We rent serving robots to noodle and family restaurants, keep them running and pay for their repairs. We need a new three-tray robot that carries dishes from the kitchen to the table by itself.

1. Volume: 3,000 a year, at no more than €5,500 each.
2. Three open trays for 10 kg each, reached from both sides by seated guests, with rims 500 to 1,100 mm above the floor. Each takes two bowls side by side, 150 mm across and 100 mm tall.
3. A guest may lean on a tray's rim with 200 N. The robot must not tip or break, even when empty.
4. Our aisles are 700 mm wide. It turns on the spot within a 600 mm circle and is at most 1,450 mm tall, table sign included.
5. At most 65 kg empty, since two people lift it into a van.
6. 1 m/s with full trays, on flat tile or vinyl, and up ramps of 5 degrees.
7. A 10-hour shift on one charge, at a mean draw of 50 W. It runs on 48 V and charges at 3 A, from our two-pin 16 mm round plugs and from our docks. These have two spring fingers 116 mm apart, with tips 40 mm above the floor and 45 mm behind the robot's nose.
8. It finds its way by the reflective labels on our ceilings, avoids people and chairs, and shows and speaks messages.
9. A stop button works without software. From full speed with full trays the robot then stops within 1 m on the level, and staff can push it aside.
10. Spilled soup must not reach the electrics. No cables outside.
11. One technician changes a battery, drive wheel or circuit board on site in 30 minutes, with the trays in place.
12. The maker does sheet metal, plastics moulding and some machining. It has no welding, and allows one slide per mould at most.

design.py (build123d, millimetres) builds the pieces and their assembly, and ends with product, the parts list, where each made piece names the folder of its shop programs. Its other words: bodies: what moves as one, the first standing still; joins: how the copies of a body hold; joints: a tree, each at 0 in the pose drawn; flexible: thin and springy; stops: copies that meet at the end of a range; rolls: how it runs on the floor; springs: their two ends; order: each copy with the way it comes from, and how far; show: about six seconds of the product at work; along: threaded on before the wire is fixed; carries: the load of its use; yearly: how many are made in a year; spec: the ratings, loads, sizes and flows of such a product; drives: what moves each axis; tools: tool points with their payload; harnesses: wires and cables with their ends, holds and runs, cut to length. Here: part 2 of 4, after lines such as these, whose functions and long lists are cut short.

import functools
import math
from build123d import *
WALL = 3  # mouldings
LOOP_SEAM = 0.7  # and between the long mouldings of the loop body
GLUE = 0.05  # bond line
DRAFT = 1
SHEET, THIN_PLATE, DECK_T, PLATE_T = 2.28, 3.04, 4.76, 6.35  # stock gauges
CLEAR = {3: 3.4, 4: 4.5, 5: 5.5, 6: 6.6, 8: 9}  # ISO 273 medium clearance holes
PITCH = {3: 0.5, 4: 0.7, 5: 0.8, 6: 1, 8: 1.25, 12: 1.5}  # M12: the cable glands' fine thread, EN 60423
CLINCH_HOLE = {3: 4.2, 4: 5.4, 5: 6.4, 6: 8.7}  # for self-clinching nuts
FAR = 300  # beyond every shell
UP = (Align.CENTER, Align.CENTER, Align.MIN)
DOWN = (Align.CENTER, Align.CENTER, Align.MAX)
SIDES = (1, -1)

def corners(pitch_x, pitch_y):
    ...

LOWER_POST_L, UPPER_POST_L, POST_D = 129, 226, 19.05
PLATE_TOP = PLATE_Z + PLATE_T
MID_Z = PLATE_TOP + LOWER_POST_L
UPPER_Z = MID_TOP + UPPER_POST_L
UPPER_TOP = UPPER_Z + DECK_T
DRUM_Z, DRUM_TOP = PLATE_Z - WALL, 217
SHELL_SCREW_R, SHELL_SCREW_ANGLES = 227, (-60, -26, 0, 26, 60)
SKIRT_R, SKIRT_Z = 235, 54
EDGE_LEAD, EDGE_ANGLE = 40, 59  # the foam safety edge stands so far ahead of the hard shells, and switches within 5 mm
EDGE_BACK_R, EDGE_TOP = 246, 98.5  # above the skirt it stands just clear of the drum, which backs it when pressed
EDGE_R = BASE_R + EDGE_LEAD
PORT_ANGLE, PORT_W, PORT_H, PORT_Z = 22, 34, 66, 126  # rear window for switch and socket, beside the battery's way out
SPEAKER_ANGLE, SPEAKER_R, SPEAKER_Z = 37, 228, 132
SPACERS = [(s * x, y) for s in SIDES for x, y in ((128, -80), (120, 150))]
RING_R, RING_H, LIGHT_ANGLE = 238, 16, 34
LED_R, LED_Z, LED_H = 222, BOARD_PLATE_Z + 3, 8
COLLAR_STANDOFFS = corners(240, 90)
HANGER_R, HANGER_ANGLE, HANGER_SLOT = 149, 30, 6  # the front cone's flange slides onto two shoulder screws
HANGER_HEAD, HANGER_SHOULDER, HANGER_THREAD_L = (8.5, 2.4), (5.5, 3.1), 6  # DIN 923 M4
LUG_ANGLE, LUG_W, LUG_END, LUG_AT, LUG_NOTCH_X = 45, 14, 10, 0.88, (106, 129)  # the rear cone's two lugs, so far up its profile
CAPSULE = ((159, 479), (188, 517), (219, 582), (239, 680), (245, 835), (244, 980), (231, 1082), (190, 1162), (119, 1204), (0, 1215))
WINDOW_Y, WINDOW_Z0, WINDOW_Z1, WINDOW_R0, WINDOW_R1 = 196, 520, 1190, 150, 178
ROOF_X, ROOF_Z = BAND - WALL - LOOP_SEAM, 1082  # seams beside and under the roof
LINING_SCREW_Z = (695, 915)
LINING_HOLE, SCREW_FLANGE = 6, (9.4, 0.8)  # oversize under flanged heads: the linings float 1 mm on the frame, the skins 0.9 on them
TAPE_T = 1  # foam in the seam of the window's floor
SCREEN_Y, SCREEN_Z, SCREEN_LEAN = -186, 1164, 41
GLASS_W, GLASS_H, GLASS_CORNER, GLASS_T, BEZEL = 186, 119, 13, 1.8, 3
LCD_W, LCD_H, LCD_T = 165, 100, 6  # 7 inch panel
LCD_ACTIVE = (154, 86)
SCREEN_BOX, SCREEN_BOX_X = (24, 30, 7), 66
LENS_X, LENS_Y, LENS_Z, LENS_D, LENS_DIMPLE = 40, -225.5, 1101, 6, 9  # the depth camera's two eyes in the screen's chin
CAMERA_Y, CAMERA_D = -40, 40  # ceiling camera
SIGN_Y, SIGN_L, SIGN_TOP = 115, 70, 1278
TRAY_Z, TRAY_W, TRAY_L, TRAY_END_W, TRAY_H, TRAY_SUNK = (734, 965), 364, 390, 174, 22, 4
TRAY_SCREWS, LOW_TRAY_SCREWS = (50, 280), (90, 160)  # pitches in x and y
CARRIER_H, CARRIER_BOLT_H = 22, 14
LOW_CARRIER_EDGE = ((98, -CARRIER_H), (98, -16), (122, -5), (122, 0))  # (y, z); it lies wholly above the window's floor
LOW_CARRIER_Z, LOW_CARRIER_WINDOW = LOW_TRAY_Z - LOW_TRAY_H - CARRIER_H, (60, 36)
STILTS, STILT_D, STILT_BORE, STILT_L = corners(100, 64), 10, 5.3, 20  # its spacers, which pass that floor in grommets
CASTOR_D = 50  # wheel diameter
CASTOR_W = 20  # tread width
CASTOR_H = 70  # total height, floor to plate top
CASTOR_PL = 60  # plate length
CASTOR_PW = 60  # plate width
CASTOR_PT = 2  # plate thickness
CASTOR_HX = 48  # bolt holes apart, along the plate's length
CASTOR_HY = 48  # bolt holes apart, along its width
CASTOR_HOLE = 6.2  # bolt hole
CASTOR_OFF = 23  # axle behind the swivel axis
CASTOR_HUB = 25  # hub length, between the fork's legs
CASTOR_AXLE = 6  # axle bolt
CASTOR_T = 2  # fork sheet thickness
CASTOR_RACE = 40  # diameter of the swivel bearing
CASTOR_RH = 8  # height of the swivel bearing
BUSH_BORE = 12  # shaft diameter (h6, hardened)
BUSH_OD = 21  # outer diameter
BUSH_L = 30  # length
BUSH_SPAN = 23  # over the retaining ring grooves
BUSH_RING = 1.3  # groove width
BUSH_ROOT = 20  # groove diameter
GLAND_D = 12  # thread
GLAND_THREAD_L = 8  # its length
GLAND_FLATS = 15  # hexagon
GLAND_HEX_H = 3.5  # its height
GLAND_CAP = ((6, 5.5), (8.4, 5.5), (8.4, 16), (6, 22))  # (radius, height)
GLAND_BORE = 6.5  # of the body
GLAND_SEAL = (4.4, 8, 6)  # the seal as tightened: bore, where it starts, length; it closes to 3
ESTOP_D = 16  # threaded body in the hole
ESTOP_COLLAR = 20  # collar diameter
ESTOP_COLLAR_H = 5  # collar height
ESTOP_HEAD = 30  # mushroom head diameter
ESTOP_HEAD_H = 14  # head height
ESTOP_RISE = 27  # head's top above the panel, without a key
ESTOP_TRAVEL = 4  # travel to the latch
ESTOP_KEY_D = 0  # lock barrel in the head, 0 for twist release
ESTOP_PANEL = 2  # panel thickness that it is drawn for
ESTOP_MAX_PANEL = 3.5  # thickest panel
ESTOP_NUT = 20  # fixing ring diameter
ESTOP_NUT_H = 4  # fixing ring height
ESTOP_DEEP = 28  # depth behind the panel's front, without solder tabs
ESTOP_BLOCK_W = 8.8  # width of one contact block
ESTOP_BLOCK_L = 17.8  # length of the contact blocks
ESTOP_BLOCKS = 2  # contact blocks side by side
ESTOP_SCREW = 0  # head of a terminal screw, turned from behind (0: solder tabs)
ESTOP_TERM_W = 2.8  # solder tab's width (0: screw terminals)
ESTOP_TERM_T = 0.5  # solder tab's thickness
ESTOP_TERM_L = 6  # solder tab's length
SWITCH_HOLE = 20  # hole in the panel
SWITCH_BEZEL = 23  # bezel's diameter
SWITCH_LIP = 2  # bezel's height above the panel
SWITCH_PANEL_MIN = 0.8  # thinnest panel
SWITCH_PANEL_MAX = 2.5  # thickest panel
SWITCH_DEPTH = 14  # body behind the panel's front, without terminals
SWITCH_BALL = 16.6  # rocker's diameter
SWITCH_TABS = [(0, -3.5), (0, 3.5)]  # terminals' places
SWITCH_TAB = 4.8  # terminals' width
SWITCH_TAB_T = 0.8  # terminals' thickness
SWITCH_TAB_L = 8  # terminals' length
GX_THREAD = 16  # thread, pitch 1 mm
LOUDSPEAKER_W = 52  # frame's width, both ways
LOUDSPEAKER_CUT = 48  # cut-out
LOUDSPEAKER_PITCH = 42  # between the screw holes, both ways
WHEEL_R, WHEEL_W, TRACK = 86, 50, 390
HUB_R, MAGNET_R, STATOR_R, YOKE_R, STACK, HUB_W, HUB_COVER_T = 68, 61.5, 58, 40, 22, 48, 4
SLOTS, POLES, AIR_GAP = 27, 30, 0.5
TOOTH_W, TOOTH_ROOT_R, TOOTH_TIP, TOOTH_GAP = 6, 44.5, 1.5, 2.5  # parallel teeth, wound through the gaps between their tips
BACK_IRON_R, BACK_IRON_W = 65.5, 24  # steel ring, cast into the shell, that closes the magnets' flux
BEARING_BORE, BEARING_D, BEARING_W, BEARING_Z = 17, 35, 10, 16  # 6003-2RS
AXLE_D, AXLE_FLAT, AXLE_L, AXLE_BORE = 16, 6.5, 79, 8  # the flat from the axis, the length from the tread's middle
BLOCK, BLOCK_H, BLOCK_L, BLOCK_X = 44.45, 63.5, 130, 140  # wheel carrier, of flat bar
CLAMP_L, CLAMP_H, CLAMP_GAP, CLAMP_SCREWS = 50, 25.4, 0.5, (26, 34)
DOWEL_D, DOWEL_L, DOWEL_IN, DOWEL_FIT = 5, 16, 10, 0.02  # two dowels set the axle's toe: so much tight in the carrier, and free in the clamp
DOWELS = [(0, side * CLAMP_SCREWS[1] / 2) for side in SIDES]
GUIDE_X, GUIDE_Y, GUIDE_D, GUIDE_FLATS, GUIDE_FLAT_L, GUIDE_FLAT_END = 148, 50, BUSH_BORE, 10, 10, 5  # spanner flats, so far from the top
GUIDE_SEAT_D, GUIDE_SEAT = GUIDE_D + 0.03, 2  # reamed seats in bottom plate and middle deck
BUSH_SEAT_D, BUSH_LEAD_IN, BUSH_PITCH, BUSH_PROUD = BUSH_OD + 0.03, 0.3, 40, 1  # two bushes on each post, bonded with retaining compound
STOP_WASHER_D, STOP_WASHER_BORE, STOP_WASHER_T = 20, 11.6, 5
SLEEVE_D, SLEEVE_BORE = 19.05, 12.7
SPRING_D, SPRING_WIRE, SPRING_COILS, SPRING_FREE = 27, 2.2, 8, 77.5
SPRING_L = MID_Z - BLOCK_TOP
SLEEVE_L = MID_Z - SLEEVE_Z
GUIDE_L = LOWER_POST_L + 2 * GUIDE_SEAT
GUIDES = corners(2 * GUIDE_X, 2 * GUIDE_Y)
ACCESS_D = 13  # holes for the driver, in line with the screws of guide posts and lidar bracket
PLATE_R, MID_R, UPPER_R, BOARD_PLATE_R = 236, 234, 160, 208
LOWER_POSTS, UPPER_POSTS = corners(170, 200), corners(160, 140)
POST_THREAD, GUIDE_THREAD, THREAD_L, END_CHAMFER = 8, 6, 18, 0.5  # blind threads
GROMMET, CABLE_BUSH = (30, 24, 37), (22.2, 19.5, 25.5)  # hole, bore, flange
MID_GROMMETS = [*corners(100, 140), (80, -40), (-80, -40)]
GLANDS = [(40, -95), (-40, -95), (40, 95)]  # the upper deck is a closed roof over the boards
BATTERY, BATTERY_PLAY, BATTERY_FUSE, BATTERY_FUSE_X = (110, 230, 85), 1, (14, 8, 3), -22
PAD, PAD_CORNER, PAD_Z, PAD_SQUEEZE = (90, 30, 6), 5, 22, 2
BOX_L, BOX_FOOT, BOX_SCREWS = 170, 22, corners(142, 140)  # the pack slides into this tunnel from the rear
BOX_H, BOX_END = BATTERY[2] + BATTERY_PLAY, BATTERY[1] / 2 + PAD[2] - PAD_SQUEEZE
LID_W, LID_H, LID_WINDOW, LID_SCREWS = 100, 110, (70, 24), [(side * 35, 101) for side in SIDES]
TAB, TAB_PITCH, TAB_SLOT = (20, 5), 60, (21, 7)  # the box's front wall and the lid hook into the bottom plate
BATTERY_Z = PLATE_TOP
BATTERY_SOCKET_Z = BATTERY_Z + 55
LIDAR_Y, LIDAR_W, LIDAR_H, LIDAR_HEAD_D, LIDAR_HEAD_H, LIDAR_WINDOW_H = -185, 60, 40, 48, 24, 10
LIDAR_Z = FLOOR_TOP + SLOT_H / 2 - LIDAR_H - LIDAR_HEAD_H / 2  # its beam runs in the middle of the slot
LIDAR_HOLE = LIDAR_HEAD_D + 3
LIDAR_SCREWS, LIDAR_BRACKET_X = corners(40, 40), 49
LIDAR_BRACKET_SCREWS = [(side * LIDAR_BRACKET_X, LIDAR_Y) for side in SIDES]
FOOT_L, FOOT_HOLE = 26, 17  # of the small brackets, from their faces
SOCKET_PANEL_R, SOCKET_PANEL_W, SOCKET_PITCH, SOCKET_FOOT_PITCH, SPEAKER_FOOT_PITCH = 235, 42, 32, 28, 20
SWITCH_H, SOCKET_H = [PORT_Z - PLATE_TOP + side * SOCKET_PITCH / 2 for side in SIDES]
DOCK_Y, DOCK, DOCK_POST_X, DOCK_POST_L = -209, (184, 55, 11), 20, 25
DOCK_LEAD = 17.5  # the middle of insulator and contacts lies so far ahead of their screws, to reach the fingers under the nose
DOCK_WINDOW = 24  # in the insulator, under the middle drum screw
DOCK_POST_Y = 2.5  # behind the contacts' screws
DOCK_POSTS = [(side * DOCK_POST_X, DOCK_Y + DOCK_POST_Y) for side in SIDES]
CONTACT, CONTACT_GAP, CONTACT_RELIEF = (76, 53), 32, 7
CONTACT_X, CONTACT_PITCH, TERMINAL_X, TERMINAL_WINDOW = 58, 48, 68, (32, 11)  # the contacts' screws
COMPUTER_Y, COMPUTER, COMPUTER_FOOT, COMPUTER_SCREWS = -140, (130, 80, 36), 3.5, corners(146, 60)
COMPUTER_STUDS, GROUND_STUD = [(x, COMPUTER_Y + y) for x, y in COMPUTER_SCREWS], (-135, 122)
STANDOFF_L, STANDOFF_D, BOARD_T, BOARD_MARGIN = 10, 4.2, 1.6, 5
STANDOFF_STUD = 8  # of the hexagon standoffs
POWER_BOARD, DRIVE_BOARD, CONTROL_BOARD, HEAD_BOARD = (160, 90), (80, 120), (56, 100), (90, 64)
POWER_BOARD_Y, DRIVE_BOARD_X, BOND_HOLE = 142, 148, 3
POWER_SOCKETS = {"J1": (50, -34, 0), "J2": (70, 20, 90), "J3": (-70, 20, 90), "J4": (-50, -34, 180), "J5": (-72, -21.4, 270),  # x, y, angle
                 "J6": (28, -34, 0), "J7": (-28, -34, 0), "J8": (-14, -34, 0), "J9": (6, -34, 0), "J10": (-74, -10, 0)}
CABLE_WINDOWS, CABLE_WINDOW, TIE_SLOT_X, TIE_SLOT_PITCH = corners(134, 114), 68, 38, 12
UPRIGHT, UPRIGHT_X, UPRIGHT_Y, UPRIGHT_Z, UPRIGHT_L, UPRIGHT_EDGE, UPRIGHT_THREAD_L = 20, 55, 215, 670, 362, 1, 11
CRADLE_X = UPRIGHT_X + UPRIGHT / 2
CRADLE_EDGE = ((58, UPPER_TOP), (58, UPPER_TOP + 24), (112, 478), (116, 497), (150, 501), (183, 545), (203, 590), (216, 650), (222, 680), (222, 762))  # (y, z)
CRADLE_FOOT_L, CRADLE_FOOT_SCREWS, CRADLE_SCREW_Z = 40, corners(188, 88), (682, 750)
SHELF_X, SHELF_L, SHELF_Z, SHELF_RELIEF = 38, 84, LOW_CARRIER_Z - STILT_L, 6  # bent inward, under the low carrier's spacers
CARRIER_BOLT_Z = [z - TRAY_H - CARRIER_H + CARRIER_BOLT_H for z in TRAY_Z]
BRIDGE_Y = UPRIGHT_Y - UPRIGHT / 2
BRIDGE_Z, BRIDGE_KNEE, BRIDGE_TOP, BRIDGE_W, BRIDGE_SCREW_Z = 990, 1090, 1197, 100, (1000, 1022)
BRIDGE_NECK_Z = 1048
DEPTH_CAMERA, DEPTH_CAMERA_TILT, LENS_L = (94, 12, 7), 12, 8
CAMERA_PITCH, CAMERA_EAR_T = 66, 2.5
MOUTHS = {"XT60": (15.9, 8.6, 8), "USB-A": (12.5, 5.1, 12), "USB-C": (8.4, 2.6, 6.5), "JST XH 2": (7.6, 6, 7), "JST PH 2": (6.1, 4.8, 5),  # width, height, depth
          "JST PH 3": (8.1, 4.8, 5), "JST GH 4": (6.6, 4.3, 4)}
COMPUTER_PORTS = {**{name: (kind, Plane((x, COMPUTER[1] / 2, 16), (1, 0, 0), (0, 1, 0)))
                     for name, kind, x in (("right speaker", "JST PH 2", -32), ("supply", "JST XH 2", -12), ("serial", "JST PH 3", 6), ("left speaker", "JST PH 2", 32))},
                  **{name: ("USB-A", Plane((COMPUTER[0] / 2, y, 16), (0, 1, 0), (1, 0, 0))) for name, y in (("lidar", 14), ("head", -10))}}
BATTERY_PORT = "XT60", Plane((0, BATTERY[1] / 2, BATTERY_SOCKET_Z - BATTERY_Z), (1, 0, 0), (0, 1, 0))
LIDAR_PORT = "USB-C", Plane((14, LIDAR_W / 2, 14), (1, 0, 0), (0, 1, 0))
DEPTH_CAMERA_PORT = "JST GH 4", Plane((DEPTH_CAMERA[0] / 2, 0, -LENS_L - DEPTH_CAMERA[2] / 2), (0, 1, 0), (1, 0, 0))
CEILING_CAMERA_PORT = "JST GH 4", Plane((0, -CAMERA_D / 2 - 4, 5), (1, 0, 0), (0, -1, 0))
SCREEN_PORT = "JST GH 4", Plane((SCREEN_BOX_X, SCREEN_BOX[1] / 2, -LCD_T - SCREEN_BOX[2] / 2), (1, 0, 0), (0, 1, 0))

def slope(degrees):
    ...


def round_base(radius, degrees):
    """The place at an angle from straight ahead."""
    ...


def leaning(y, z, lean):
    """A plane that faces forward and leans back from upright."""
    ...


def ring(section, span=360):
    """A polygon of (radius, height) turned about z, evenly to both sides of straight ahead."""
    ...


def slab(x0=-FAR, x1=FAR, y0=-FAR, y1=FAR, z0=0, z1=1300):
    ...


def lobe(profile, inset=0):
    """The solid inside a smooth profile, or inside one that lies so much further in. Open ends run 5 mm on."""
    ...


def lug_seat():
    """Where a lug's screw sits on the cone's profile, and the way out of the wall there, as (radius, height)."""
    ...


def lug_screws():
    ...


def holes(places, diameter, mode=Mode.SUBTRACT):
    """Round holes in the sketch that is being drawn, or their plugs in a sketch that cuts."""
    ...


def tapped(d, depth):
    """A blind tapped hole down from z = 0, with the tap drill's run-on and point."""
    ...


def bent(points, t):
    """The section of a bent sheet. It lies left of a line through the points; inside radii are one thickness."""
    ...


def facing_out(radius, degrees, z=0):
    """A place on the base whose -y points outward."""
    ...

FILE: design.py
def make_middle_deck():
    with BuildPart() as deck:
        with BuildSketch():
            Circle(MID_R)
            with Locations((0, LIDAR_Y)):
                RectangleRounded(LIDAR_W + 20, LIDAR_W + 6, 3, mode=Mode.SUBTRACT)
            holes(LOWER_POSTS + UPPER_POSTS, CLEAR[8])
            holes(GUIDES, CLEAR[6])
            holes(MID_GROMMETS, GROMMET[0])
            holes(SPACERS + LIDAR_BRACKET_SCREWS, 4)
        extrude(amount=DECK_T)
        with Locations(*GUIDES):
            Hole(GUIDE_SEAT_D / 2, GUIDE_SEAT)
    return deck.part


def make_upper_deck():
    at, out = lug_seat()
    seat, up = at - out * (WALL + 0.15) - Vector(0, UPPER_Z), out.rotate(Axis.Z, 90)
    lug = bent([seat - up * LUG_END, seat + up * (DECK_T - seat.Y) / up.Y, (UPPER_R - 5, DECK_T)], DECK_T)
    with BuildPart() as deck:
        with BuildSketch():
            Circle(UPPER_R)
            holes(UPPER_POSTS, CLEAR[8])
            holes(GLANDS, GLAND_D)
            holes(CRADLE_FOOT_SCREWS, CLINCH_HOLE[6])
            holes(COLLAR_STANDOFFS + [round_base(HANGER_R, side * HANGER_ANGLE) for side in SIDES], 4)
        extrude(amount=DECK_T)
        for side in SIDES:  # lugs for the rear cone
            extrude(Plane.YZ.rotated((0, 0, side * LUG_ANGLE)) * lug, LUG_W / 2, both=True)
        with Locations(*[Pos(0, 0, -UPPER_Z) * ABOUT * place for place in lug_screws()]):
            Hole(4 / 2, WALL + 2 * DECK_T)
    return deck.part


def board_holes(size):
    return corners(size[0] - 2 * BOARD_MARGIN, size[1] - 2 * BOARD_MARGIN)


def base_standoffs():
    boards = [(POWER_BOARD, 0, POWER_BOARD_Y), (CONTROL_BOARD, 0, 0), *[(DRIVE_BOARD, side * DRIVE_BOARD_X, 0) for side in SIDES]]
    return [(x + dx, y + dy) for size, x, y in boards for dx, dy in board_holes(size)]


def make_board_plate():
    with BuildPart() as plate:
        with BuildSketch():
            Circle(BOARD_PLATE_R)
            with Locations(*CABLE_WINDOWS):
                RectangleRounded(CABLE_WINDOW, CABLE_WINDOW, 14, mode=Mode.SUBTRACT)
            with Locations(*[(side * (TIE_SLOT_X + k * TIE_SLOT_PITCH), 0) for side in SIDES for k in range(4)]):
                SlotOverall(9, 4, rotation=90, mode=Mode.SUBTRACT)  # cable ties go round the bridges between these
            SlotCenterPoint((0, -BOARD_PLATE_R), (0, LIDAR_Y), LIDAR_HOLE, mode=Mode.SUBTRACT)
            holes(SPACERS, CLEAR[4])
            holes(GUIDES, ACCESS_D)
            holes(base_standoffs(), STANDOFF_D)
            holes([*COMPUTER_STUDS, GROUND_STUD], 4)  # for self-clinching studs
        extrude(amount=THIN_PLATE)
    return plate.part


def post(diameter, length, thread):
    """A round bar, tapped at both ends."""
    with BuildPart() as part:
        Cylinder(diameter / 2, length, align=UP)
        chamfer(part.edges().filter_by(GeomType.CIRCLE), END_CHAMFER)
        hole = tapped(thread, THREAD_L)
        with Locations(Pos(0, 0, length), Rot(180, 0, 0)):
            add(hole, mode=Mode.SUBTRACT)
    return part.part


def make_lower_post():
    return post(POST_D, LOWER_POST_L, POST_THREAD)


def make_upper_post():
    return post(POST_D, UPPER_POST_L, POST_THREAD)


def make_guide_post():
    with BuildPart() as guide:
        add(post(GUIDE_D, GUIDE_L, GUIDE_THREAD))
        with Locations((0, 0, GUIDE_L - GUIDE_FLAT_END)):
            with GridLocations(GUIDE_FLATS + GUIDE_D, 0, 2, 1):
                Box(GUIDE_D, GUIDE_D, GUIDE_FLAT_L, align=DOWN, mode=Mode.SUBTRACT)
    return guide.part


def make_stop_sleeve():  # backs the upper stop washer, and centres the spring
    return tube(SLEEVE_D, SLEEVE_BORE, SLEEVE_L)


def make_wheel_carrier():
    """The face on which the axle's flat bears lies on z = 0."""
    hole = tapped(6, THREAD_L)
    with BuildPart() as carrier:
        Box(BLOCK, BLOCK_L, BLOCK_H, align=DOWN)
        with Locations(*[(GUIDE_X - BLOCK_X, side * GUIDE_Y) for side in SIDES]):
            CounterSinkHole(BUSH_SEAT_D / 2, BUSH_SEAT_D / 2 + BUSH_LEAD_IN, counter_sink_angle=90)  # seats of the LM12UU bushes
        with Locations(*corners(*CLAMP_SCREWS)):
            add(hole, mode=Mode.SUBTRACT)
        with Locations(*DOWELS):
            CounterSinkHole((DOWEL_D - DOWEL_FIT) / 2, DOWEL_D / 2 + BUSH_LEAD_IN, DOWEL_IN + 2, 90)
    return carrier.part


def make_axle_clamp():
    with BuildPart() as clamp:
        Box(BLOCK, CLAMP_L, CLAMP_H, align=DOWN)
        with BuildSketch(Plane.YZ):
            SlotCenterPoint((0, 0), (0, AXLE_FLAT - CLAMP_GAP), AXLE_D)
        extrude(amount=BLOCK, both=True, mode=Mode.SUBTRACT)
        with Locations(*corners(*CLAMP_SCREWS)):
            Hole(CLEAR[6] / 2)
        with Locations(*DOWELS):
            CounterSinkHole((DOWEL_D + DOWEL_FIT) / 2, DOWEL_D / 2 + BUSH_LEAD_IN, counter_sink_angle=90)
    return clamp.part


def tube(outer, inner, length, align=UP):
    with BuildPart() as part:
        Cylinder(outer / 2, length, align=align)
        Hole(inner / 2)
    return part.part


def make_spring():
    return tube(SPRING_D, SPRING_D - 2 * SPRING_WIRE, SPRING_L)


def make_stop_washer():
    return tube(STOP_WASHER_D, STOP_WASHER_BORE, STOP_WASHER_T)


def tabs():
    """Two tabs under a wall that stands on the x axis."""
    with BuildSketch() as pair:
        with GridLocations(TAB_PITCH, 0, 2, 1):
            Rectangle(*TAB, align=(Align.CENTER, Align.MAX))
        chamfer(pair.vertices().group_by(Axis.Y)[0], 1.5)
    return pair.sketch


def make_battery_box():
    """A hat over the pack. Its roof runs on to a wall in front, and to a flange for the lid behind."""
    x, y = BATTERY[0] / 2 + BATTERY_PLAY, BOX_END
    with BuildPart() as box:
        extrude(Plane.XZ * bent([(-x - BOX_FOOT, 0), (-x, 0), (-x, BOX_H), (x, BOX_H), (x, 0), (x + BOX_FOOT, 0)], SHEET), BOX_L / 2, both=True)
        extrude(Plane.YZ * bent([(-y, 0), (-y, BOX_H), (y, BOX_H), (y, LID_H)], SHEET), LID_W / 2, both=True)
        extrude(Plane.XZ.offset(y) * tabs(), SHEET, dir=(0, -1, 0))
        with Locations(*BOX_SCREWS):
            Hole(CLEAR[5] / 2)
        with BuildSketch(Plane.XZ):
            holes(LID_SCREWS, CLINCH_HOLE[5], Mode.ADD)
        extrude(amount=-FAR, mode=Mode.SUBTRACT)
    return box.part


def make_battery_lid():
    with BuildPart() as lid:
        with BuildSketch():
            RectangleRounded(LID_W, LID_H, 4, align=(Align.CENTER, Align.MIN))
            add(tabs())
            with Locations((0, BATTERY_SOCKET_Z - BATTERY_Z)):  # round the pack's plug and fuse; the wires start beyond it
                RectangleRounded(*LID_WINDOW, 5, mode=Mode.SUBTRACT)
            holes(LID_SCREWS, CLEAR[5])
        extrude(amount=SHEET)
    return lid.part


def make_battery_pad():  # drawn uncompressed; the lid squeezes each by a third
    with BuildPart() as pad:
        with BuildSketch():
            RectangleRounded(PAD[0], PAD[1], PAD_CORNER)
        extrude(amount=PAD[2])
    return pad.part


def make_lidar_bracket():
    x, low, tip = LIDAR_W / 2 + 3 + SHEET, LIDAR_Z - MID_Z, LIDAR_BRACKET_X + 8
    with BuildPart() as bracket:
        extrude(Plane.XZ * bent([(-tip, 0), (-x, 0), (-x, low), (x, low), (x, 0), (tip, 0)], SHEET), LIDAR_W / 2, both=True)
        with Locations(*LIDAR_SCREWS):
            Hole(CLEAR[3] / 2)
        with GridLocations(2 * LIDAR_BRACKET_X, 0, 2, 1):
            Hole(CLEAR[4] / 2)
    return bracket.part


def angle_bracket(width, height, pitch):
    """An upright face on y = 0, with a foot behind it."""
    with BuildPart() as bracket:
        extrude(Plane.YZ * bent([(0, height), (0, 0), (FOOT_L, 0)], SHEET), width / 2, both=True)
        fillet(bracket.edges().filter_by(Axis.Y).group_by(Axis.Z)[-1] + bracket.edges().filter_by(Axis.Z).group_by(Axis.Y)[-1], 4)
        with Locations(*[(side * pitch / 2, FOOT_HOLE) for side in SIDES]):
            Hole(CLEAR[4] / 2)
    return bracket.part


def make_socket_panel():
    with BuildPart() as panel:
        add(angle_bracket(SOCKET_PANEL_W, PORT_Z - PLATE_TOP + PORT_H / 2 + 8, SOCKET_FOOT_PITCH))
        with BuildSketch(Plane.XZ):
            holes([(0, SWITCH_H)], SWITCH_HOLE, Mode.ADD)
            holes([(0, SOCKET_H)], GX_THREAD + 0.2, Mode.ADD)  # GX16 panel hole
        extrude(amount=-SHEET, mode=Mode.SUBTRACT)
    return panel.part


def make_speaker_bracket():
    z = SPEAKER_Z - PLATE_TOP
    with BuildPart() as bracket:
        add(angle_bracket(LOUDSPEAKER_W + 8, z + LOUDSPEAKER_W / 2 + 4, SPEAKER_FOOT_PITCH))
        with BuildSketch(Plane.XZ):
            holes([(0, z)], LOUDSPEAKER_CUT, Mode.ADD)
            holes([(x, z + y) for x, y in corners(LOUDSPEAKER_PITCH, LOUDSPEAKER_PITCH)], CLINCH_HOLE[3], Mode.ADD)
        extrude(amount=-SHEET, mode=Mode.SUBTRACT)
    return bracket.part


def contact_screws():
    return [(side * (CONTACT_X + end * CONTACT_PITCH / 2), 0) for side in SIDES for end in SIDES]


def make_dock_insulator():
    with BuildPart() as insulator:
        with BuildSketch(Plane.XY.offset(DOCK[2])):
            with Locations((0, -DOCK_LEAD)):
                RectangleRounded(DOCK[0], DOCK[1], 5)
        extrude(amount=-DOCK[2], taper=DRAFT)
        with BuildSketch(Plane.XY.offset(DOCK[2])):
            with Locations((0, -DOCK_LEAD)):
                RectangleRounded(DOCK[0] - 5, DOCK[1] - 5, 2.5)
        extrude(amount=WALL - DOCK[2], taper=DRAFT, mode=Mode.SUBTRACT)
        with BuildSketch():
            holes([(x, DOCK_POST_Y) for x, _ in DOCK_POSTS], CLEAR[5], Mode.ADD)
            holes(contact_screws(), CLEAR[4], Mode.ADD)
            with GridLocations(2 * CONTACT_X, 0, 2, 1):  # the ring terminals bear on the brass itself
                RectangleRounded(*TERMINAL_WINDOW, 3)
            with Locations((0, -SHELL_SCREW_R - DOCK_Y)):  # way in for the middle drum screw and its driver
                RectangleRounded(DOCK_WINDOW, DOCK_WINDOW, 3)
        extrude(amount=WALL, mode=Mode.SUBTRACT)
    return insulator.part


def make_dock_contact():
    with BuildPart() as contact:
        with BuildSketch() as outline:
            with Locations((CONTACT_GAP / 2, -DOCK_LEAD)):
                Rectangle(*CONTACT, align=(Align.MIN, Align.CENTER))
            with Locations((DOCK_POST_X + CONTACT_RELIEF, DOCK_POST_Y - CONTACT_RELIEF)):  # clear of the dock's screw
                Rectangle(*CONTACT, align=(Align.MAX, Align.MIN), mode=Mode.SUBTRACT)
            fillet(outline.vertices(), 2)
            holes([*contact_screws()[:2], (TERMINAL_X, 0)], 4)
        extrude(amount=PLATE_T / 2, both=True)
    return contact.part


def bare_board(size):
    with BuildPart() as board:
        with BuildSketch():
            Rectangle(*size)
            holes(board_holes(size), 3.2)
        extrude(amount=BOARD_T)
    return board.part


def make_power_board():
    with BuildPart() as board:
        add(bare_board(POWER_BOARD))
        with Locations(POWER_SOCKETS["J10"][:2]):
            Hole(BOND_HOLE / 2)
    return board.part


def make_drive_board():
    return bare_board(DRIVE_BOARD)


def make_control_board():
    return bare_board(CONTROL_BOARD)


def make_head_board():
    return bare_board(HEAD_BOARD)


# ================================================================ tower frame
def make_cradle():
    """A gusset that runs under the window's floor, from the upper deck out to a front and a rear upright."""
    top, gap, root = CRADLE_EDGE[-1][1], WALL + 2, SHELF_Z - 2 * DECK_T - 2
    with BuildPart() as cradle:
        extrude(Plane.XZ * bent([(CRADLE_X, top), (CRADLE_X, UPPER_TOP), (CRADLE_X + CRADLE_FOOT_L, UPPER_TOP)], DECK_T), FAR, both=True)
        with BuildSketch(Plane.YZ) as outline:
            Polygon(*CRADLE_EDGE, *[(-y, z) for y, z in CRADLE_EDGE[::-1]], align=None)
            fillet(outline.vertices().filter_by_position(Axis.Y, UPPER_TOP + 1, top - 1), 6)
            with Locations((0, WINDOW_Z0 - gap)):
                RectangleRounded(2 * (WINDOW_Y + gap), 2 * FAR, WINDOW_R0 + gap, align=(Align.CENTER, Align.MIN), mode=Mode.SUBTRACT)
            with Locations((0, UPRIGHT_Z + 2)):
                RectangleRounded(2 * BRIDGE_Y + 1, FAR, 15, align=(Align.CENTER, Align.MIN), mode=Mode.SUBTRACT)
            holes([(side * UPRIGHT_Y, z) for side in SIDES for z in (*CRADLE_SCREW_Z, CARRIER_BOLT_Z[0])], CLEAR[5])
            with Locations((0, root)):
                Rectangle(SHELF_L, FAR, align=(Align.CENTER, Align.MIN), mode=Mode.SUBTRACT)
                with GridLocations(SHELF_L + SHELF_RELIEF, 0, 2, 1):
                    Rectangle(SHELF_RELIEF, FAR, align=(Align.CENTER, Align.MIN), mode=Mode.SUBTRACT)
                    Circle(SHELF_RELIEF / 2, mode=Mode.SUBTRACT)
        extrude(amount=FAR, mode=Mode.INTERSECT)
        extrude(Plane.XZ * bent([(CRADLE_X + DECK_T, root), (CRADLE_X + DECK_T, SHELF_Z), (SHELF_X, SHELF_Z)], DECK_T), SHELF_L / 2, both=True)
        with Locations(*[(x, y, SHELF_Z) for x, y in STILTS if x > 0]):
            Hole(5 / 2)
        with Locations(*[(x, y, UPPER_TOP) for x, y in CRADLE_FOOT_SCREWS if x > 0]):
            Hole(CLEAR[6] / 2)
    return cradle.part


def make_upright():
    with BuildPart() as upright:
        Box(UPRIGHT, UPRIGHT, UPRIGHT_L, align=UP)
        chamfer(upright.edges().filter_by(Axis.Z), UPRIGHT_EDGE)
        for d, heights in ((5, CRADLE_SCREW_Z), (CLEAR[5], CARRIER_BOLT_Z)):
            with Locations(*[Location((0, 0, z - UPRIGHT_Z), (0, 90, 0)) for z in heights]):
                Hole(d / 2)
        hole = tapped(4, UPRIGHT_THREAD_L)
        with Locations(*[Location((0, UPRIGHT / 2, z - UPRIGHT_Z), (-90, 0, 0)) for z in LINING_SCREW_Z + BRIDGE_SCREW_Z]):
            add(hole, mode=Mode.SUBTRACT)
    return upright.part


def channel(x, half):
    """Two beams folded up from a web. The beams' tops lie on z = 0."""
    with BuildPart() as part:
        extrude(Plane.XZ * bent([(-x, 0), (-x, -CARRIER_H), (x, -CARRIER_H), (x, 0)], SHEET), half, both=True)
    return part.part


def make_tray_carrier():
    x, half = UPRIGHT_X - UPRIGHT / 2, UPRIGHT_Y + UPRIGHT / 2
    web = 2 * x - 30
    with BuildPart() as carrier:
        add(channel(x, half))
        with BuildSketch():
            with GridLocations(0, TRAY_SCREWS[1] / 2, 1, 2):
                RectangleRounded(web, TRAY_SCREWS[1] / 2 - 30, 8)
            with GridLocations(0, 2 * half, 1, 2):
                RectangleRounded(web, 44, 5)  # ways for the cables inside the pillars
            holes(corners(*TRAY_SCREWS), CLINCH_HOLE[4], Mode.ADD)
        extrude(amount=-CARRIER_H, mode=Mode.SUBTRACT)
        with Locations(*[Location((0, side * UPRIGHT_Y, CARRIER_BOLT_H - CARRIER_H), (0, 90, 0)) for side in SIDES]):
            Hole(CLINCH_HOLE[5] / 2)
    return carrier.part


def make_low_carrier():
    with BuildPart() as carrier:
        add(channel(CRADLE_X, FAR))
        with BuildSketch(Plane.YZ):
            Polygon(*LOW_CARRIER_EDGE, *[(-y, z) for y, z in LOW_CARRIER_EDGE[::-1]], align=None)
        extrude(amount=FAR, both=True, mode=Mode.INTERSECT)
        with BuildSketch():
            RectangleRounded(*LOW_CARRIER_WINDOW, 8)
            holes(corners(*LOW_TRAY_SCREWS), CLINCH_HOLE[4], Mode.ADD)
            holes(STILTS, CLEAR[5], Mode.ADD)
        extrude(amount=-CARRIER_H, mode=Mode.SUBTRACT)
    return carrier.part


def bridge_slope():
    """The middle of the bridge's front slope, behind the screen."""
    rise = (BRIDGE_TOP - BRIDGE_KNEE) / 2
    return leaning(rise * slope(SCREEN_LEAN) - BRIDGE_Y, BRIDGE_KNEE + rise, SCREEN_LEAN)


def camera_studs():
    """On the bridge's top, for the ceiling camera."""
    return [Pos(side * CAMERA_PITCH / 2, CAMERA_Y, BRIDGE_TOP) for side in SIDES]


def make_top_bridge():
    half = [(BRIDGE_Y, BRIDGE_Z), (BRIDGE_Y, BRIDGE_KNEE), (BRIDGE_Y - (BRIDGE_TOP - BRIDGE_KNEE) * slope(SCREEN_LEAN), BRIDGE_TOP)]
    edge = [(CRADLE_X, BRIDGE_Z), (CRADLE_X, UPRIGHT_Z + UPRIGHT_L), (BRIDGE_W / 2, BRIDGE_NECK_Z), (BRIDGE_W / 2, BRIDGE_TOP)]
    with BuildPart() as bridge:
        extrude(Plane.YZ * bent(half + [(-y, z) for y, z in half[::-1]], SHEET), CRADLE_X, both=True)
        with BuildSketch(Plane.XZ):
            Polygon(*edge, *[(-x, z) for x, z in edge[::-1]], align=None)
            holes([(side * UPRIGHT_X, z) for side in SIDES for z in BRIDGE_SCREW_Z], CLEAR[4])
        extrude(amount=FAR, both=True, mode=Mode.INTERSECT)
        with Locations(bridge_slope()):
            with Locations(*board_holes(HEAD_BOARD)):
                Hole(STANDOFF_D / 2, 2 * SHEET)
        with Locations(*camera_studs()):
            Hole(3 / 2, 2 * SHEET)
    return bridge.part


# ================================================================ hub motor, bought: z points outward from the tread's middle, x up
def make_hub_axle():
    with BuildPart() as axle:
        Cylinder(AXLE_D / 2, AXLE_L, align=DOWN)
        chamfer(axle.edges().sort_by(Axis.Z)[0], 0.5)
        with Locations((0, 0, BEARING_Z + BEARING_W / 2)):
            Cylinder(BEARING_BORE / 2, HUB_W, align=DOWN)
        Cylinder(BEARING_BORE / 2 + 2.5, 2 * BEARING_Z - BEARING_W)  # shoulder between the bearings
        Cylinder(YOKE_R, 4)  # web that carries the stator
        with PolarLocations(0.7 * YOKE_R, 6):
            Hole(7)
        with Locations((0, 0, -AXLE_L)):
            Cylinder(AXLE_BORE / 2, AXLE_L - 4, align=UP, mode=Mode.SUBTRACT)  # cable way
            with Locations((AXLE_FLAT + AXLE_D / 2, 0)):
                Box(AXLE_D, AXLE_D, AXLE_L - TRACK / 2 + BLOCK_X + BLOCK / 2, align=UP, mode=Mode.SUBTRACT)  # flat, which takes the torque
        with Locations(Location((0, 0, -7), (90, 0, 0))):
            Cylinder(2.8, AXLE_D, align=UP, mode=Mode.SUBTRACT)
    return axle.part


def stator_slots(play=0):
    half = 180 / SLOTS
    flank = [(r, r * slope(half) - (TOOTH_W + play) / 2 / math.cos(math.radians(half))) for r in (STATOR_R - TOOTH_TIP - play / 2, TOOTH_ROOT_R + play / 2)]
    with BuildSketch() as slots:
        with PolarLocations(0, SLOTS):
            Polygon(*flank, *[(r, -y) for r, y in reversed(flank)], align=None)
    return slots.sketch


def make_hub_stator():
    with BuildPart() as stator:
        Cylinder(STATOR_R, STACK)
        Hole(YOKE_R)
        extrude(stator_slots(), STACK, both=True, mode=Mode.SUBTRACT)
        with PolarLocations(STATOR_R, SLOTS):
            Box(4 * TOOTH_TIP, TOOTH_GAP, STACK, mode=Mode.SUBTRACT)
    return stator.part


def make_hub_winding():
    with BuildPart() as winding:
        with Locations(*[(0, 0, side * (STACK / 2 + 2.5)) for side in SIDES]):
            Cylinder(STATOR_R - 1, 5)
        Hole(YOKE_R + 4)
        extrude(stator_slots(0.4), STACK / 2, both=True)
    return winding.part


def make_hub_magnets():
    with BuildPart() as magnets:
        Cylinder(MAGNET_R, STACK)
        Hole(STATOR_R + AIR_GAP)
        with PolarLocations(STATOR_R + AIR_GAP, POLES):
            Box(4, 1, STACK, mode=Mode.SUBTRACT)
    return magnets.part


def make_hub_back_iron():
    return tube(2 * BACK_IRON_R, 2 * MAGNET_R, BACK_IRON_W, Align.CENTER)


def hub_side():
    """A side wall of the hub with its bearing seat, as (radius, z) from the rim inward."""
    seat, wall = BEARING_Z - BEARING_W / 2, HUB_W / 2 - HUB_COVER_T
    return [(BEARING_D / 2 + 6, wall), (BEARING_D / 2 + 4, seat), (BEARING_D / 2, seat), (BEARING_D / 2, seat + BEARING_W),
            (BEARING_D / 2 - 2, seat + BEARING_W), (BEARING_D / 2 - 2, seat + BEARING_W + 0.5)]


def make_hub_shell():
    wall, side = HUB_W / 2 - HUB_COVER_T, hub_side()
    with BuildPart() as shell:
        add(ring([(0, HUB_W / 2), (HUB_R, HUB_W / 2), (HUB_R, -wall), (MAGNET_R, -wall), (MAGNET_R, wall), *side, (0, side[-1][1])]))
        add(make_hub_back_iron(), mode=Mode.SUBTRACT)
    return shell.part


def make_hub_cover():
    wall, side, lip = HUB_W / 2 - HUB_COVER_T, hub_side(), BEARING_BORE / 2 + 0.1
    with BuildPart() as cover:
        add(ring([(r, -z) for r, z in [(lip, HUB_W / 2), (HUB_R, HUB_W / 2), (HUB_R, wall), *side, (lip, side[-1][1])]]))
        with Locations((0, 0, -HUB_W / 2)):
            with PolarLocations((HUB_R + MAGNET_R) / 2, 6):  # heads of its screws
                Cylinder(2.75, 2, align=DOWN)
    return cover.part


def make_hub_tyre():
    with BuildPart() as tyre:
        Cylinder(WHEEL_R, WHEEL_W)
        fillet(tyre.edges().filter_by(GeomType.CIRCLE), 10)
        Hole(HUB_R)
        for z in (-8, 8):
            add(ring([(WHEEL_R - 2, z - 1), (WHEEL_R + 1, z - 1.5), (WHEEL_R + 1, z + 1.5), (WHEEL_R - 2, z + 1)]), mode=Mode.SUBTRACT)
    return tyre.part


def make_hub_bearing_inner():
    return tube(22.8, BEARING_BORE, BEARING_W, Align.CENTER)


def make_hub_bearing_outer():
    return tube(BEARING_D, 23, BEARING_W, Align.CENTER)


def make_hub_encoder():
    with BuildPart() as encoder:
        with Locations((0, 0, 2)):
            Cylinder(BEARING_D / 2 + 3, 4, align=UP)
            with Locations((BEARING_D / 2, 0)):
                Box(5, 8, 8, align=UP)  # reading head, facing the track on the shell's boss
        Hole(BEARING_BORE / 2 + 2.5)
    return encoder.part


# ================================================================ other bought units
def mouths(*sockets):
    """Cuts sockets into the unit that is being built."""
    for kind, plane in sockets:
        with Locations(plane):
            Box(*MOUTHS[kind], align=DOWN, mode=Mode.SUBTRACT)


def make_battery():
    with BuildPart() as battery:
        Box(*BATTERY, align=UP)
        fillet(battery.edges(), 5)
        mouths(BATTERY_PORT)
        with Locations(BATTERY_PORT[1]):
            with GridLocations(7.2, 0, 2, 1):  # XT60 contacts
                Cylinder(2, MOUTHS["XT60"][2], align=DOWN)
            with Locations((BATTERY_FUSE_X, 0)):  # cap of its blade fuse
                Box(*BATTERY_FUSE, align=UP)
    return battery.part


def make_lidar():
    with BuildPart() as lidar:
        with BuildSketch():
            RectangleRounded(LIDAR_W, LIDAR_W, 6)
        extrude(amount=LIDAR_H)
        Cylinder(LIDAR_HEAD_D / 2, LIDAR_H + LIDAR_HEAD_H, align=UP)
        fillet(lidar.edges().sort_by(Axis.Z)[-1], 2)
        with BuildSketch(Plane.XY.offset(LIDAR_H + LIDAR_HEAD_H / 2)):  # its window
            Circle(LIDAR_W / 2)
            Circle(LIDAR_HEAD_D / 2 - 0.5, mode=Mode.SUBTRACT)
        extrude(amount=LIDAR_WINDOW_H / 2, both=True, mode=Mode.SUBTRACT)
        with Locations(*LIDAR_SCREWS):
            Hole(3 / 2, 8)
        mouths(LIDAR_PORT)
    return lidar.part


def make_computer():
    width, depth, height = COMPUTER
    with BuildPart() as computer:
        with BuildSketch():
            RectangleRounded(width + 28, depth, 4)
            holes(COMPUTER_SCREWS, CLEAR[4])
        extrude(amount=COMPUTER_FOOT)
        Box(width, depth, height, align=UP)
        with Locations((0, 0, height)):
            with GridLocations(8, 0, 13, 1):
                Box(5, depth, 6, align=DOWN, mode=Mode.SUBTRACT)  # cooling fins
            with Locations((7 - width / 2, -10)):
                Cone(4.5, 3.5, 60, align=UP)  # Wi-Fi aerial
        mouths(*COMPUTER_PORTS.values())
    return computer.part


def make_screen_glass():
    with BuildPart() as glass:
        with BuildSketch():
            RectangleRounded(GLASS_W, GLASS_H, GLASS_CORNER)
        extrude(amount=GLASS_T)
        chamfer(glass.edges().group_by(Axis.Z)[-1], 0.6)
        Box(*LCD_ACTIVE, GLASS_T, align=UP, mode=Mode.SUBTRACT)
    return glass.part


def make_screen_display():
    with BuildPart() as display:
        Box(LCD_W, LCD_H, LCD_T, align=DOWN)
        Box(*LCD_ACTIVE, GLASS_T, align=UP)
        with Locations((SCREEN_BOX_X, 0, -LCD_T)):
            Box(*SCREEN_BOX, align=DOWN)  # its controller
        mouths(SCREEN_PORT)
    return display.part


def make_depth_camera():
    """The faces of its two lenses lie on z = 0."""
    with BuildPart() as camera:
        with BuildSketch(Plane.XY.offset(-LENS_L)):
            RectangleRounded(*DEPTH_CAMERA[:2], 2)
        extrude(amount=-DEPTH_CAMERA[2])
        with GridLocations(2 * LENS_X, 0, 2, 1):
            Cylinder(LENS_D / 2, LENS_L, align=DOWN)
        chamfer(camera.edges().group_by(Axis.Z)[-1], 0.3)
        with GridLocations(2 * LENS_X, 0, 2, 1):
            Hole(LENS_D / 2 - 1, 0.3)
        mouths(DEPTH_CAMERA_PORT)
    return camera.part


def make_ceiling_camera():
    height = CAPSULE[-1][1] - BRIDGE_TOP
    with BuildPart() as camera:
        with BuildSketch():
            SlotCenterToCenter(CAMERA_PITCH, 12)
            holes([(side * CAMERA_PITCH / 2, 0) for side in SIDES], CLEAR[3])
        extrude(amount=CAMERA_EAR_T)
        Cylinder(CAMERA_D / 2 + 4, 9, align=UP)
        Cylinder(CAMERA_D / 2, height, align=UP)
        with Locations((0, 0, height)):
            Hole(6, 1)  # lens
            with PolarLocations(14, 10):
                Hole(2, 0.8)  # infrared lamps
        mouths(CEILING_CAMERA_PORT)
    return camera.part


def make_safety_edge():
    low, high = SKIRT_Z + 0.5, DRUM_Z - 0.5
    with BuildPart() as edge:
        add(ring([(SKIRT_R, low), (EDGE_R, low), (EDGE_R, EDGE_TOP), (EDGE_BACK_R, EDGE_TOP), (EDGE_BACK_R, high), (SKIRT_R - 0.2, high)], 2 * EDGE_ANGLE))
        fillet(edge.edges().filter_by(GeomType.CIRCLE).group_by(SortBy.RADIUS)[-1], 3)
    return edge.part


def make_led_strip():
    with BuildPart() as strip:
        add(ring([(LED_R, LED_Z), (LED_R + 0.6, LED_Z), (LED_R + 0.5, LED_Z + LED_H), (LED_R - 0.1, LED_Z + LED_H)], 2 * LIGHT_ANGLE))
        with Locations(*[facing_out(LED_R + 1, a, LED_Z + LED_H / 2) for a in range(2 - LIGHT_ANGLE, LIGHT_ANGLE, 4)]):
            Box(3.5, 1.4, 2.8)
    return strip.part

def make_sign():
    with BuildPart() as sign:
        with Locations((0, SIGN_Y, SIGN_TOP)):
            Box(3, SIGN_L, 110, align=DOWN)
        fillet(sign.edges().filter_by(Axis.X).group_by(Axis.Z)[-1], 3)
        add(slab(-10, 10, SIGN_Y - 25, SIGN_Y + 25, ROOF_Z) & lobe(CAPSULE, -2))  # adhesive foot
        add(lobe(CAPSULE, -GLUE), mode=Mode.SUBTRACT)
    return sign.part


def make_seam_tape():  # drawn uncompressed, from one middle carrier's notch round the window's floor to the other
    with BuildPart() as tape:
        with BuildSketch(Plane.YZ.offset(LOOP_SEAM / 2)):
            for depth, mode in ((WALL, Mode.ADD), (0, Mode.SUBTRACT)):
                with Locations((0, WINDOW_Z0 - depth)):
                    RectangleRounded(2 * (WINDOW_Y + depth), 2 * FAR, WINDOW_R0 + depth, align=(Align.CENTER, Align.MIN), mode=mode)
        extrude(amount=-TAPE_T)
        split(bisect_by=Plane.XY.offset(TRAY_Z[0] - TRAY_H - CARRIER_H - 2), keep=Keep.BOTTOM)
    return tape.part


def make_grommet(hole, bore, flange, panel):
    with BuildPart() as grommet:
        with Locations((0, 0, -1), (0, 0, panel + 1)):
            Cylinder(flange / 2, 2)
        Cylinder(hole / 2, panel, align=UP)
        Hole(bore / 2)
        levels = grommet.edges().filter_by(GeomType.CIRCLE).group_by(Axis.Z)
        fillet(levels[0] + levels[-1], 1.2)
    return grommet.part


def make_gland():
    seal = tube(GLAND_BORE, GLAND_SEAL[0], GLAND_SEAL[2])
    with BuildPart() as gland:
        add(ring([(0, -GLAND_THREAD_L), (GLAND_D / 2, -GLAND_THREAD_L), *GLAND_CAP, (0, GLAND_CAP[-1][1])]))
        with BuildSketch():
            RegularPolygon(GLAND_FLATS / 2, 6, major_radius=False)
        extrude(amount=GLAND_HEX_H)
        Hole(GLAND_BORE / 2)
        with Locations((0, 0, GLAND_SEAL[1])):
            add(seal)
    return gland.part


def make_cable_bush():
    hole, bore, flange = (d / 2 for d in CABLE_BUSH)
    with BuildPart() as bush:
        add(ring([(bore, -3), (hole - 0.4, -3), (hole + 0.5, 0), (hole - 0.05, 0), (hole - 0.05, PLATE_T), (flange, PLATE_T), (flange, PLATE_T + 1.5), (bore, PLATE_T + 1.5)]))
        fillet(bush.edges().group_by(Axis.Z)[-1], 1)
        with PolarLocations(hole, 4):
            Box(5, 1.5, 8, mode=Mode.SUBTRACT)
    return bush.part


# ================================================================ fasteners
def socket_screw(d, length, head_d, head_h, key, crown):
    with BuildPart() as screw:
        Cylinder(head_d / 2, head_h, align=UP)
        fillet(screw.edges().sort_by(Axis.Z)[-1], crown)
        Cylinder(d / 2, length, align=DOWN)
        chamfer(screw.edges().sort_by(Axis.Z)[0], 0.1 * d)
        with BuildSketch(Plane.XY.offset(head_h)):
            RegularPolygon(key / 2, 6, major_radius=False)
        extrude(amount=-0.55 * head_h, mode=Mode.SUBTRACT)
    return screw.part


def make_button_screw(d, length):  # ISO 7380
    head_d, key = {3: (5.7, 2), 4: (7.6, 2.5), 5: (9.5, 3), 6: (10.5, 4), 8: (14, 5)}[d]
    return socket_screw(d, length, head_d, 0.55 * d, key, 0.45 * d)


def make_cap_screw(d, length):  # ISO 4762
    head_d, key = {4: (7, 3), 5: (8.5, 4), 6: (10, 5)}[d]
    return socket_screw(d, length, head_d, d, key, 0.1 * d)


def make_tapping_screw(length):  # 4.2 mm, pan head
    with BuildPart() as screw:
        add(ring([(0, 3.5), (2.6, 3.5), (4, 2), (4, 0), (2.1, 0), (2.1, 3.4 - length), (0.4, -length), (0, -length)]))
        with Locations(Pos(0, 0, 3.5), Location((0, 0, 3.5), (0, 0, 90))):
            Box(4.4, 1, 1.8, align=DOWN, mode=Mode.SUBTRACT)
    return screw.part


def with_flange(screw):
    with BuildPart() as flanged:
        add(screw)
        Cylinder(SCREW_FLANGE[0] / 2, SCREW_FLANGE[1], align=UP)
    return flanged.part


def make_shoulder_screw():  # DIN 923; the shoulder ends on z = 0
    (head_d, head_h), (shoulder_d, shoulder_l) = HANGER_HEAD, HANGER_SHOULDER
    with BuildPart() as screw:
        Cylinder(4 / 2, HANGER_THREAD_L, align=DOWN)
        chamfer(screw.edges().sort_by(Axis.Z)[0], 0.4)
        Cylinder(shoulder_d / 2, shoulder_l, align=UP)
        with Locations((0, 0, shoulder_l + head_h)):
            Cylinder(head_d / 2, head_h, align=DOWN)
            Box(head_d, 1, head_h / 2, align=DOWN, mode=Mode.SUBTRACT)
    return screw.part


def make_dowel():  # ISO 2338
    with BuildPart() as dowel:
        Cylinder(DOWEL_D / 2, DOWEL_L, align=UP)
        chamfer(dowel.edges().filter_by(GeomType.CIRCLE), END_CHAMFER)
    return dowel.part


def make_clinch_nut(d):
    body_d, height = {3: (6.3, 1.5), 4: (7.9, 2), 5: (8.7, 2), 6: (11, 4)}[d]
    with BuildPart() as nut:
        Cylinder(body_d / 2, height, align=UP)
        Cylinder(CLINCH_HOLE[d] / 2, 0.9, align=DOWN)
        Hole(d / 2)
    return nut.part


def make_stud(d, length):  # self-clinching, flush with the sheet's far face
    with BuildPart() as stud:
        Cylinder(d / 2, length, align=UP)
        chamfer(stud.edges().sort_by(Axis.Z)[-1], 0.12 * d)
    return stud.part


def make_lock_nut(d):  # ISO 10511
    flats, height = {3: (5.5, 4), 4: (7, 5)}[d]
    with BuildPart() as nut:
        with BuildSketch():
            RegularPolygon(flats / 2, 6, major_radius=False)
        extrude(amount=0.8 * d)
        Cylinder(0.47 * flats, height, align=UP)
        fillet(nut.edges().sort_by(Axis.Z)[-1], 0.5)
        Hole(d / 2)
    return nut.part


def make_board_standoff():
    return tube(STANDOFF_D, 3, STANDOFF_L)


def make_hexagon_standoff(d, flats, length):
    undercut = 1.5 * PITCH[d]
    with BuildPart() as standoff:
        Cylinder(0.59 * flats, length, align=UP)
        chamfer(standoff.edges().filter_by(GeomType.CIRCLE), 0.08 * flats)
        with BuildSketch():
            RegularPolygon(flats / 2, 6, major_radius=False, rotation=30)
        extrude(amount=length, mode=Mode.INTERSECT)
        with Locations((0, 0, length)):
            Hole(d / 2, 2 * d)
        Cylinder(d / 2 - 0.65 * PITCH[d], undercut, align=DOWN)
        with Locations((0, 0, -undercut)):
            Cylinder(d / 2, STANDOFF_STUD - undercut, align=DOWN)
        chamfer(standoff.edges().group_by(Axis.Z)[0], 0.6 * PITCH[d])
    return standoff.part


# ================================================================ catalogue units
def make_castor_plate():
    with BuildPart() as plate:
        with Locations((0, 0, -CASTOR_PT / 2)):
            Box(CASTOR_PL, CASTOR_PW, CASTOR_PT)
        fillet(plate.edges().filter_by(Axis.Z), 2.5 * CASTOR_PT)
        with GridLocations(CASTOR_HX, CASTOR_HY, 2, 2):
            Hole(CASTOR_HOLE / 2)
        with Locations((0, 0, -CASTOR_PT)):  # upper ball race
            Cone(0.36 * CASTOR_RACE, 0.46 * CASTOR_RACE, 0.45 * CASTOR_RH, rotation=(180, 0, 0), align=(Align.CENTER, Align.CENTER, Align.MIN))
        floor = CASTOR_PT + CASTOR_RH + CASTOR_T
        with Locations((0, 0, -floor / 2 - 0.2)):  # king pin, riveted under the fork
            Cylinder(CASTOR_AXLE / 2 + 1, floor + 0.4 - CASTOR_PT)
        with Locations((0, 0, -floor - 0.2)):
            Cone(0.8 * CASTOR_AXLE + 1, 0.6 * CASTOR_AXLE, 0.3 * CASTOR_AXLE, rotation=(180, 0, 0), align=(Align.CENTER, Align.CENTER, Align.MIN))
        Cylinder(0.8 * CASTOR_AXLE, CASTOR_PT, mode=Mode.SUBTRACT)  # the pin's head lies sunk in the plate
    return plate.part


def make_castor_fork():
    top, axle = -CASTOR_PT - CASTOR_RH, CASTOR_D / 2 - CASTOR_H
    with BuildPart() as fork:
        with BuildSketch(Plane.YZ):  # bent sheet: a crown and two legs
            with Locations((0, top - CASTOR_H)):
                RectangleRounded(CASTOR_HUB + 2 * CASTOR_T, 2 * CASTOR_H, 2.5 * CASTOR_T)
                RectangleRounded(CASTOR_HUB, 2 * CASTOR_H - 2 * CASTOR_T, 1.5 * CASTOR_T, mode=Mode.SUBTRACT)
        extrude(amount=2 * CASTOR_D, both=True)
        with BuildSketch(Plane.XZ):  # outline from the side
            with Locations((-CASTOR_OFF, axle)):
                Circle(1.3 * CASTOR_AXLE)
            with Locations((0, top - CASTOR_RH / 2)):
                Rectangle(CASTOR_RACE, CASTOR_RH)
            make_hull()
        extrude(amount=CASTOR_D, both=True, mode=Mode.INTERSECT)
        with Locations((0, 0, top)):  # lower ball race
            Cone(CASTOR_RACE / 2, 0.46 * CASTOR_RACE, 0.5 * CASTOR_RH, align=(Align.CENTER, Align.CENTER, Align.MIN))
        with Locations((0, 0, top)):
            Cylinder(CASTOR_AXLE / 2 + 1.1, 3 * CASTOR_RH, mode=Mode.SUBTRACT)
        with Locations(Location((-CASTOR_OFF, 0, axle), (90, 0, 0))):
            Cylinder(CASTOR_AXLE / 2, CASTOR_HUB + 2 * CASTOR_T + 1.6 * CASTOR_AXLE)
        for side in (-1, 1):  # bolt head and nut
            with BuildSketch(Plane((-CASTOR_OFF, side * (CASTOR_HUB / 2 + CASTOR_T), axle), (1, 0, 0), (0, side, 0))):
                RegularPolygon(0.8 * CASTOR_AXLE, 6, major_radius=False)
            extrude(amount=0.65 * CASTOR_AXLE)
    return fork.part


def make_castor_wheel():
    with BuildPart() as wheel:
        with Locations(Location((-CASTOR_OFF, 0, CASTOR_D / 2 - CASTOR_H), (90, 0, 0))):
            Cylinder(CASTOR_D / 2, CASTOR_W)
        fillet(wheel.edges().filter_by(GeomType.CIRCLE), 0.16 * CASTOR_W)
        for side in (-1, 1):
            with Locations(Location((-CASTOR_OFF, side * CASTOR_W / 2, CASTOR_D / 2 - CASTOR_H), (90, 0, 0))):
                Cylinder(0.38 * CASTOR_D, 0.06 * CASTOR_W, mode=Mode.SUBTRACT)  # the rim lies in from the tread
                Cylinder(0.33 * CASTOR_D, 0.6 * CASTOR_W, mode=Mode.SUBTRACT)
        with Locations(Location((-CASTOR_OFF, 0, CASTOR_D / 2 - CASTOR_H), (90, 0, 0))):
            Cylinder(0.9 * CASTOR_AXLE + 2, CASTOR_HUB - 0.4)
            Cylinder(CASTOR_AXLE / 2 + 0.1, 2 * CASTOR_HUB, mode=Mode.SUBTRACT)
    return wheel.part


def make_guide_bush():
    with BuildPart() as bush:
        Cylinder(BUSH_OD / 2, BUSH_L, align=UP)
        chamfer(bush.edges().filter_by(GeomType.CIRCLE), BUSH_OD * 0.02)
        with Locations((0, 0, (BUSH_L - BUSH_SPAN) / 2), (0, 0, (BUSH_L + BUSH_SPAN) / 2 - BUSH_RING)):  # grooves for retaining rings
            Cylinder(BUSH_OD, BUSH_RING, align=UP, mode=Mode.SUBTRACT)
            Cylinder(BUSH_ROOT / 2, BUSH_RING, align=UP)
        with Locations((0, 0, 0), (0, 0, BUSH_L - BUSH_OD * 0.03)):  # the end seals lie a little inside the sleeve
            Cylinder(BUSH_OD * 0.3 + BUSH_BORE * 0.2, BUSH_OD * 0.03, align=UP, mode=Mode.SUBTRACT)
        Cylinder(BUSH_BORE / 2 + 0.02, BUSH_L, align=UP, mode=Mode.SUBTRACT)
    return bush.part


def make_estop_body():
    with BuildPart() as body:
        Cylinder(ESTOP_COLLAR / 2, ESTOP_COLLAR_H, align=(Align.CENTER, Align.CENTER, Align.MIN))
        fillet(body.edges().group_by(Axis.Z)[-1], 1.2)
        Cylinder(ESTOP_D / 2, ESTOP_MAX_PANEL + ESTOP_NUT_H + 2, rotation=(180, 0, 0), align=(Align.CENTER, Align.CENTER, Align.MIN))
        with Locations((0, 0, ESTOP_COLLAR_H)):
            Cylinder(0.41 * ESTOP_D + 0.15, 2 * ESTOP_TRAVEL + 2, mode=Mode.SUBTRACT)  # the head's stem slides here
    return body.part


def make_estop_head():
    with BuildPart() as head:
        with Locations((0, 0, ESTOP_RISE - ESTOP_HEAD_H / 2)):
            Cylinder(ESTOP_HEAD / 2, ESTOP_HEAD_H)
        fillet(head.edges().group_by(Axis.Z)[-1], 0.5 * ESTOP_HEAD_H)
        fillet(head.edges().group_by(Axis.Z)[0], 1.5)
        with Locations((0, 0, ESTOP_COLLAR_H - 0.8)):
            Cylinder(0.41 * ESTOP_D, ESTOP_RISE - ESTOP_COLLAR_H - 2, align=(Align.CENTER, Align.CENTER, Align.MIN))
        if ESTOP_KEY_D:
            with Locations((0, 0, ESTOP_RISE - 1)):
                Cylinder(ESTOP_KEY_D / 2, 5, align=(Align.CENTER, Align.CENTER, Align.MIN))
            with Locations((0, 0, ESTOP_RISE + 4)):
                Box(2, 0.55 * ESTOP_KEY_D, 6, mode=Mode.SUBTRACT)  # keyway
        else:
            with BuildSketch(Plane.XY.offset(ESTOP_RISE)):  # arrows that show the way to turn
                for a in (0, 120, 240):
                    SlotArc(CenterArc((0, 0), 0.19 * ESTOP_HEAD, a, 60), 0.035 * ESTOP_HEAD)
                    with Locations(Location((0.19 * ESTOP_HEAD * math.cos(math.radians(a)), 0.19 * ESTOP_HEAD * math.sin(math.radians(a)), 0), (0, 0, a + 30))):
                        RegularPolygon(0.07 * ESTOP_HEAD, 3)
            extrude(amount=-0.7, mode=Mode.SUBTRACT)
    return head.part


def make_estop_nut():
    with BuildPart() as nut:
        with Locations((0, 0, -ESTOP_PANEL - ESTOP_NUT_H / 2)):
            Cylinder(ESTOP_NUT / 2, ESTOP_NUT_H)
            with PolarLocations(ESTOP_NUT / 2, 12):
                Cylinder(0.05 * ESTOP_NUT, ESTOP_NUT_H, mode=Mode.SUBTRACT)
            Cylinder(ESTOP_D / 2, ESTOP_NUT_H, mode=Mode.SUBTRACT)
    return nut.part


def make_estop_contacts():
    top = -ESTOP_MAX_PANEL - ESTOP_NUT_H - 2
    with BuildPart() as contacts:
        with Locations((0, 0, top - 3)):
            Box(ESTOP_COLLAR, ESTOP_COLLAR, 6)  # coupling on the body's end
        fillet(contacts.edges().filter_by(Axis.Z), 2)
        with Locations((0, 0, (top - 6 - ESTOP_DEEP) / 2)):
            with GridLocations(ESTOP_BLOCK_W, 0, ESTOP_BLOCKS, 1):
                Box(ESTOP_BLOCK_W - 0.3, ESTOP_BLOCK_L, ESTOP_DEEP + top - 6)
        if ESTOP_SCREW:
            with GridLocations(ESTOP_BLOCK_W, ESTOP_BLOCK_L, ESTOP_BLOCKS, 2):
                with Locations((0, 0, 8 - ESTOP_DEEP)):
                    Box(4.5, 12, 4.5, mode=Mode.SUBTRACT)  # the wire goes in at the block's end
            with GridLocations(ESTOP_BLOCK_W, ESTOP_BLOCK_L - 10, ESTOP_BLOCKS, 2):
                with Locations((0, 0, -ESTOP_DEEP)):
                    Cylinder(ESTOP_SCREW / 2 + 0.5, 6, mode=Mode.SUBTRACT)
                with Locations((0, 0, 2.2 - ESTOP_DEEP)):
                    Cylinder(ESTOP_SCREW / 2, 2.4)  # terminal screw, sunk
                with Locations((0, 0, 1 - ESTOP_DEEP)):
                    Box(ESTOP_SCREW, 1, 1.6, mode=Mode.SUBTRACT)
        else:
            with Locations((0, 0, -ESTOP_DEEP - ESTOP_TERM_L / 2)):
                with GridLocations(ESTOP_BLOCK_W, ESTOP_BLOCK_L - 1.6 * ESTOP_TERM_W, ESTOP_BLOCKS, 2):
                    Box(ESTOP_TERM_W, ESTOP_TERM_T, ESTOP_TERM_L)
    return contacts.part


def make_switch_body():
    r, down = SWITCH_HOLE / 2 - 0.15, (Align.CENTER, Align.CENTER, Align.MAX)
    with BuildPart() as body:
        Cylinder(SWITCH_BEZEL / 2, SWITCH_LIP, align=(Align.CENTER, Align.CENTER, Align.MIN))
        fillet(body.edges().group_by(Axis.Z)[-1], SWITCH_LIP / 2)
        Cylinder(r, SWITCH_DEPTH, align=down)
        with BuildSketch(Plane.XZ):
            for s in (-1, 1):
                with BuildLine():
                    Polyline((s * (r - 1), -SWITCH_PANEL_MIN), (s * (r + 0.15), -SWITCH_PANEL_MIN), (s * (r + 0.9), -SWITCH_PANEL_MAX - 0.4), (s * (r - 0.2), -SWITCH_DEPTH + 1), (s * (r - 1), -SWITCH_DEPTH + 1), close=True)
                make_face()
        extrude(amount=2.5, both=True)  # sprung wings: their slope grips the hole's back edge at any panel thickness
        Sphere(SWITCH_BALL / 2 + 0.2, mode=Mode.SUBTRACT)  # the seat that the rocker tips in
        with Locations(*[(x, y, 0.5 - SWITCH_DEPTH) for x, y in SWITCH_TABS]):
            Box(SWITCH_TAB, SWITCH_TAB_T, SWITCH_TAB_L + 0.5, align=down)
        with Locations(*[Location((x, y, 3 - SWITCH_DEPTH - SWITCH_TAB_L), (90, 0, 0)) for x, y in SWITCH_TABS]):
            Cylinder(SWITCH_TAB / 6, 2, mode=Mode.SUBTRACT)
    return body.part
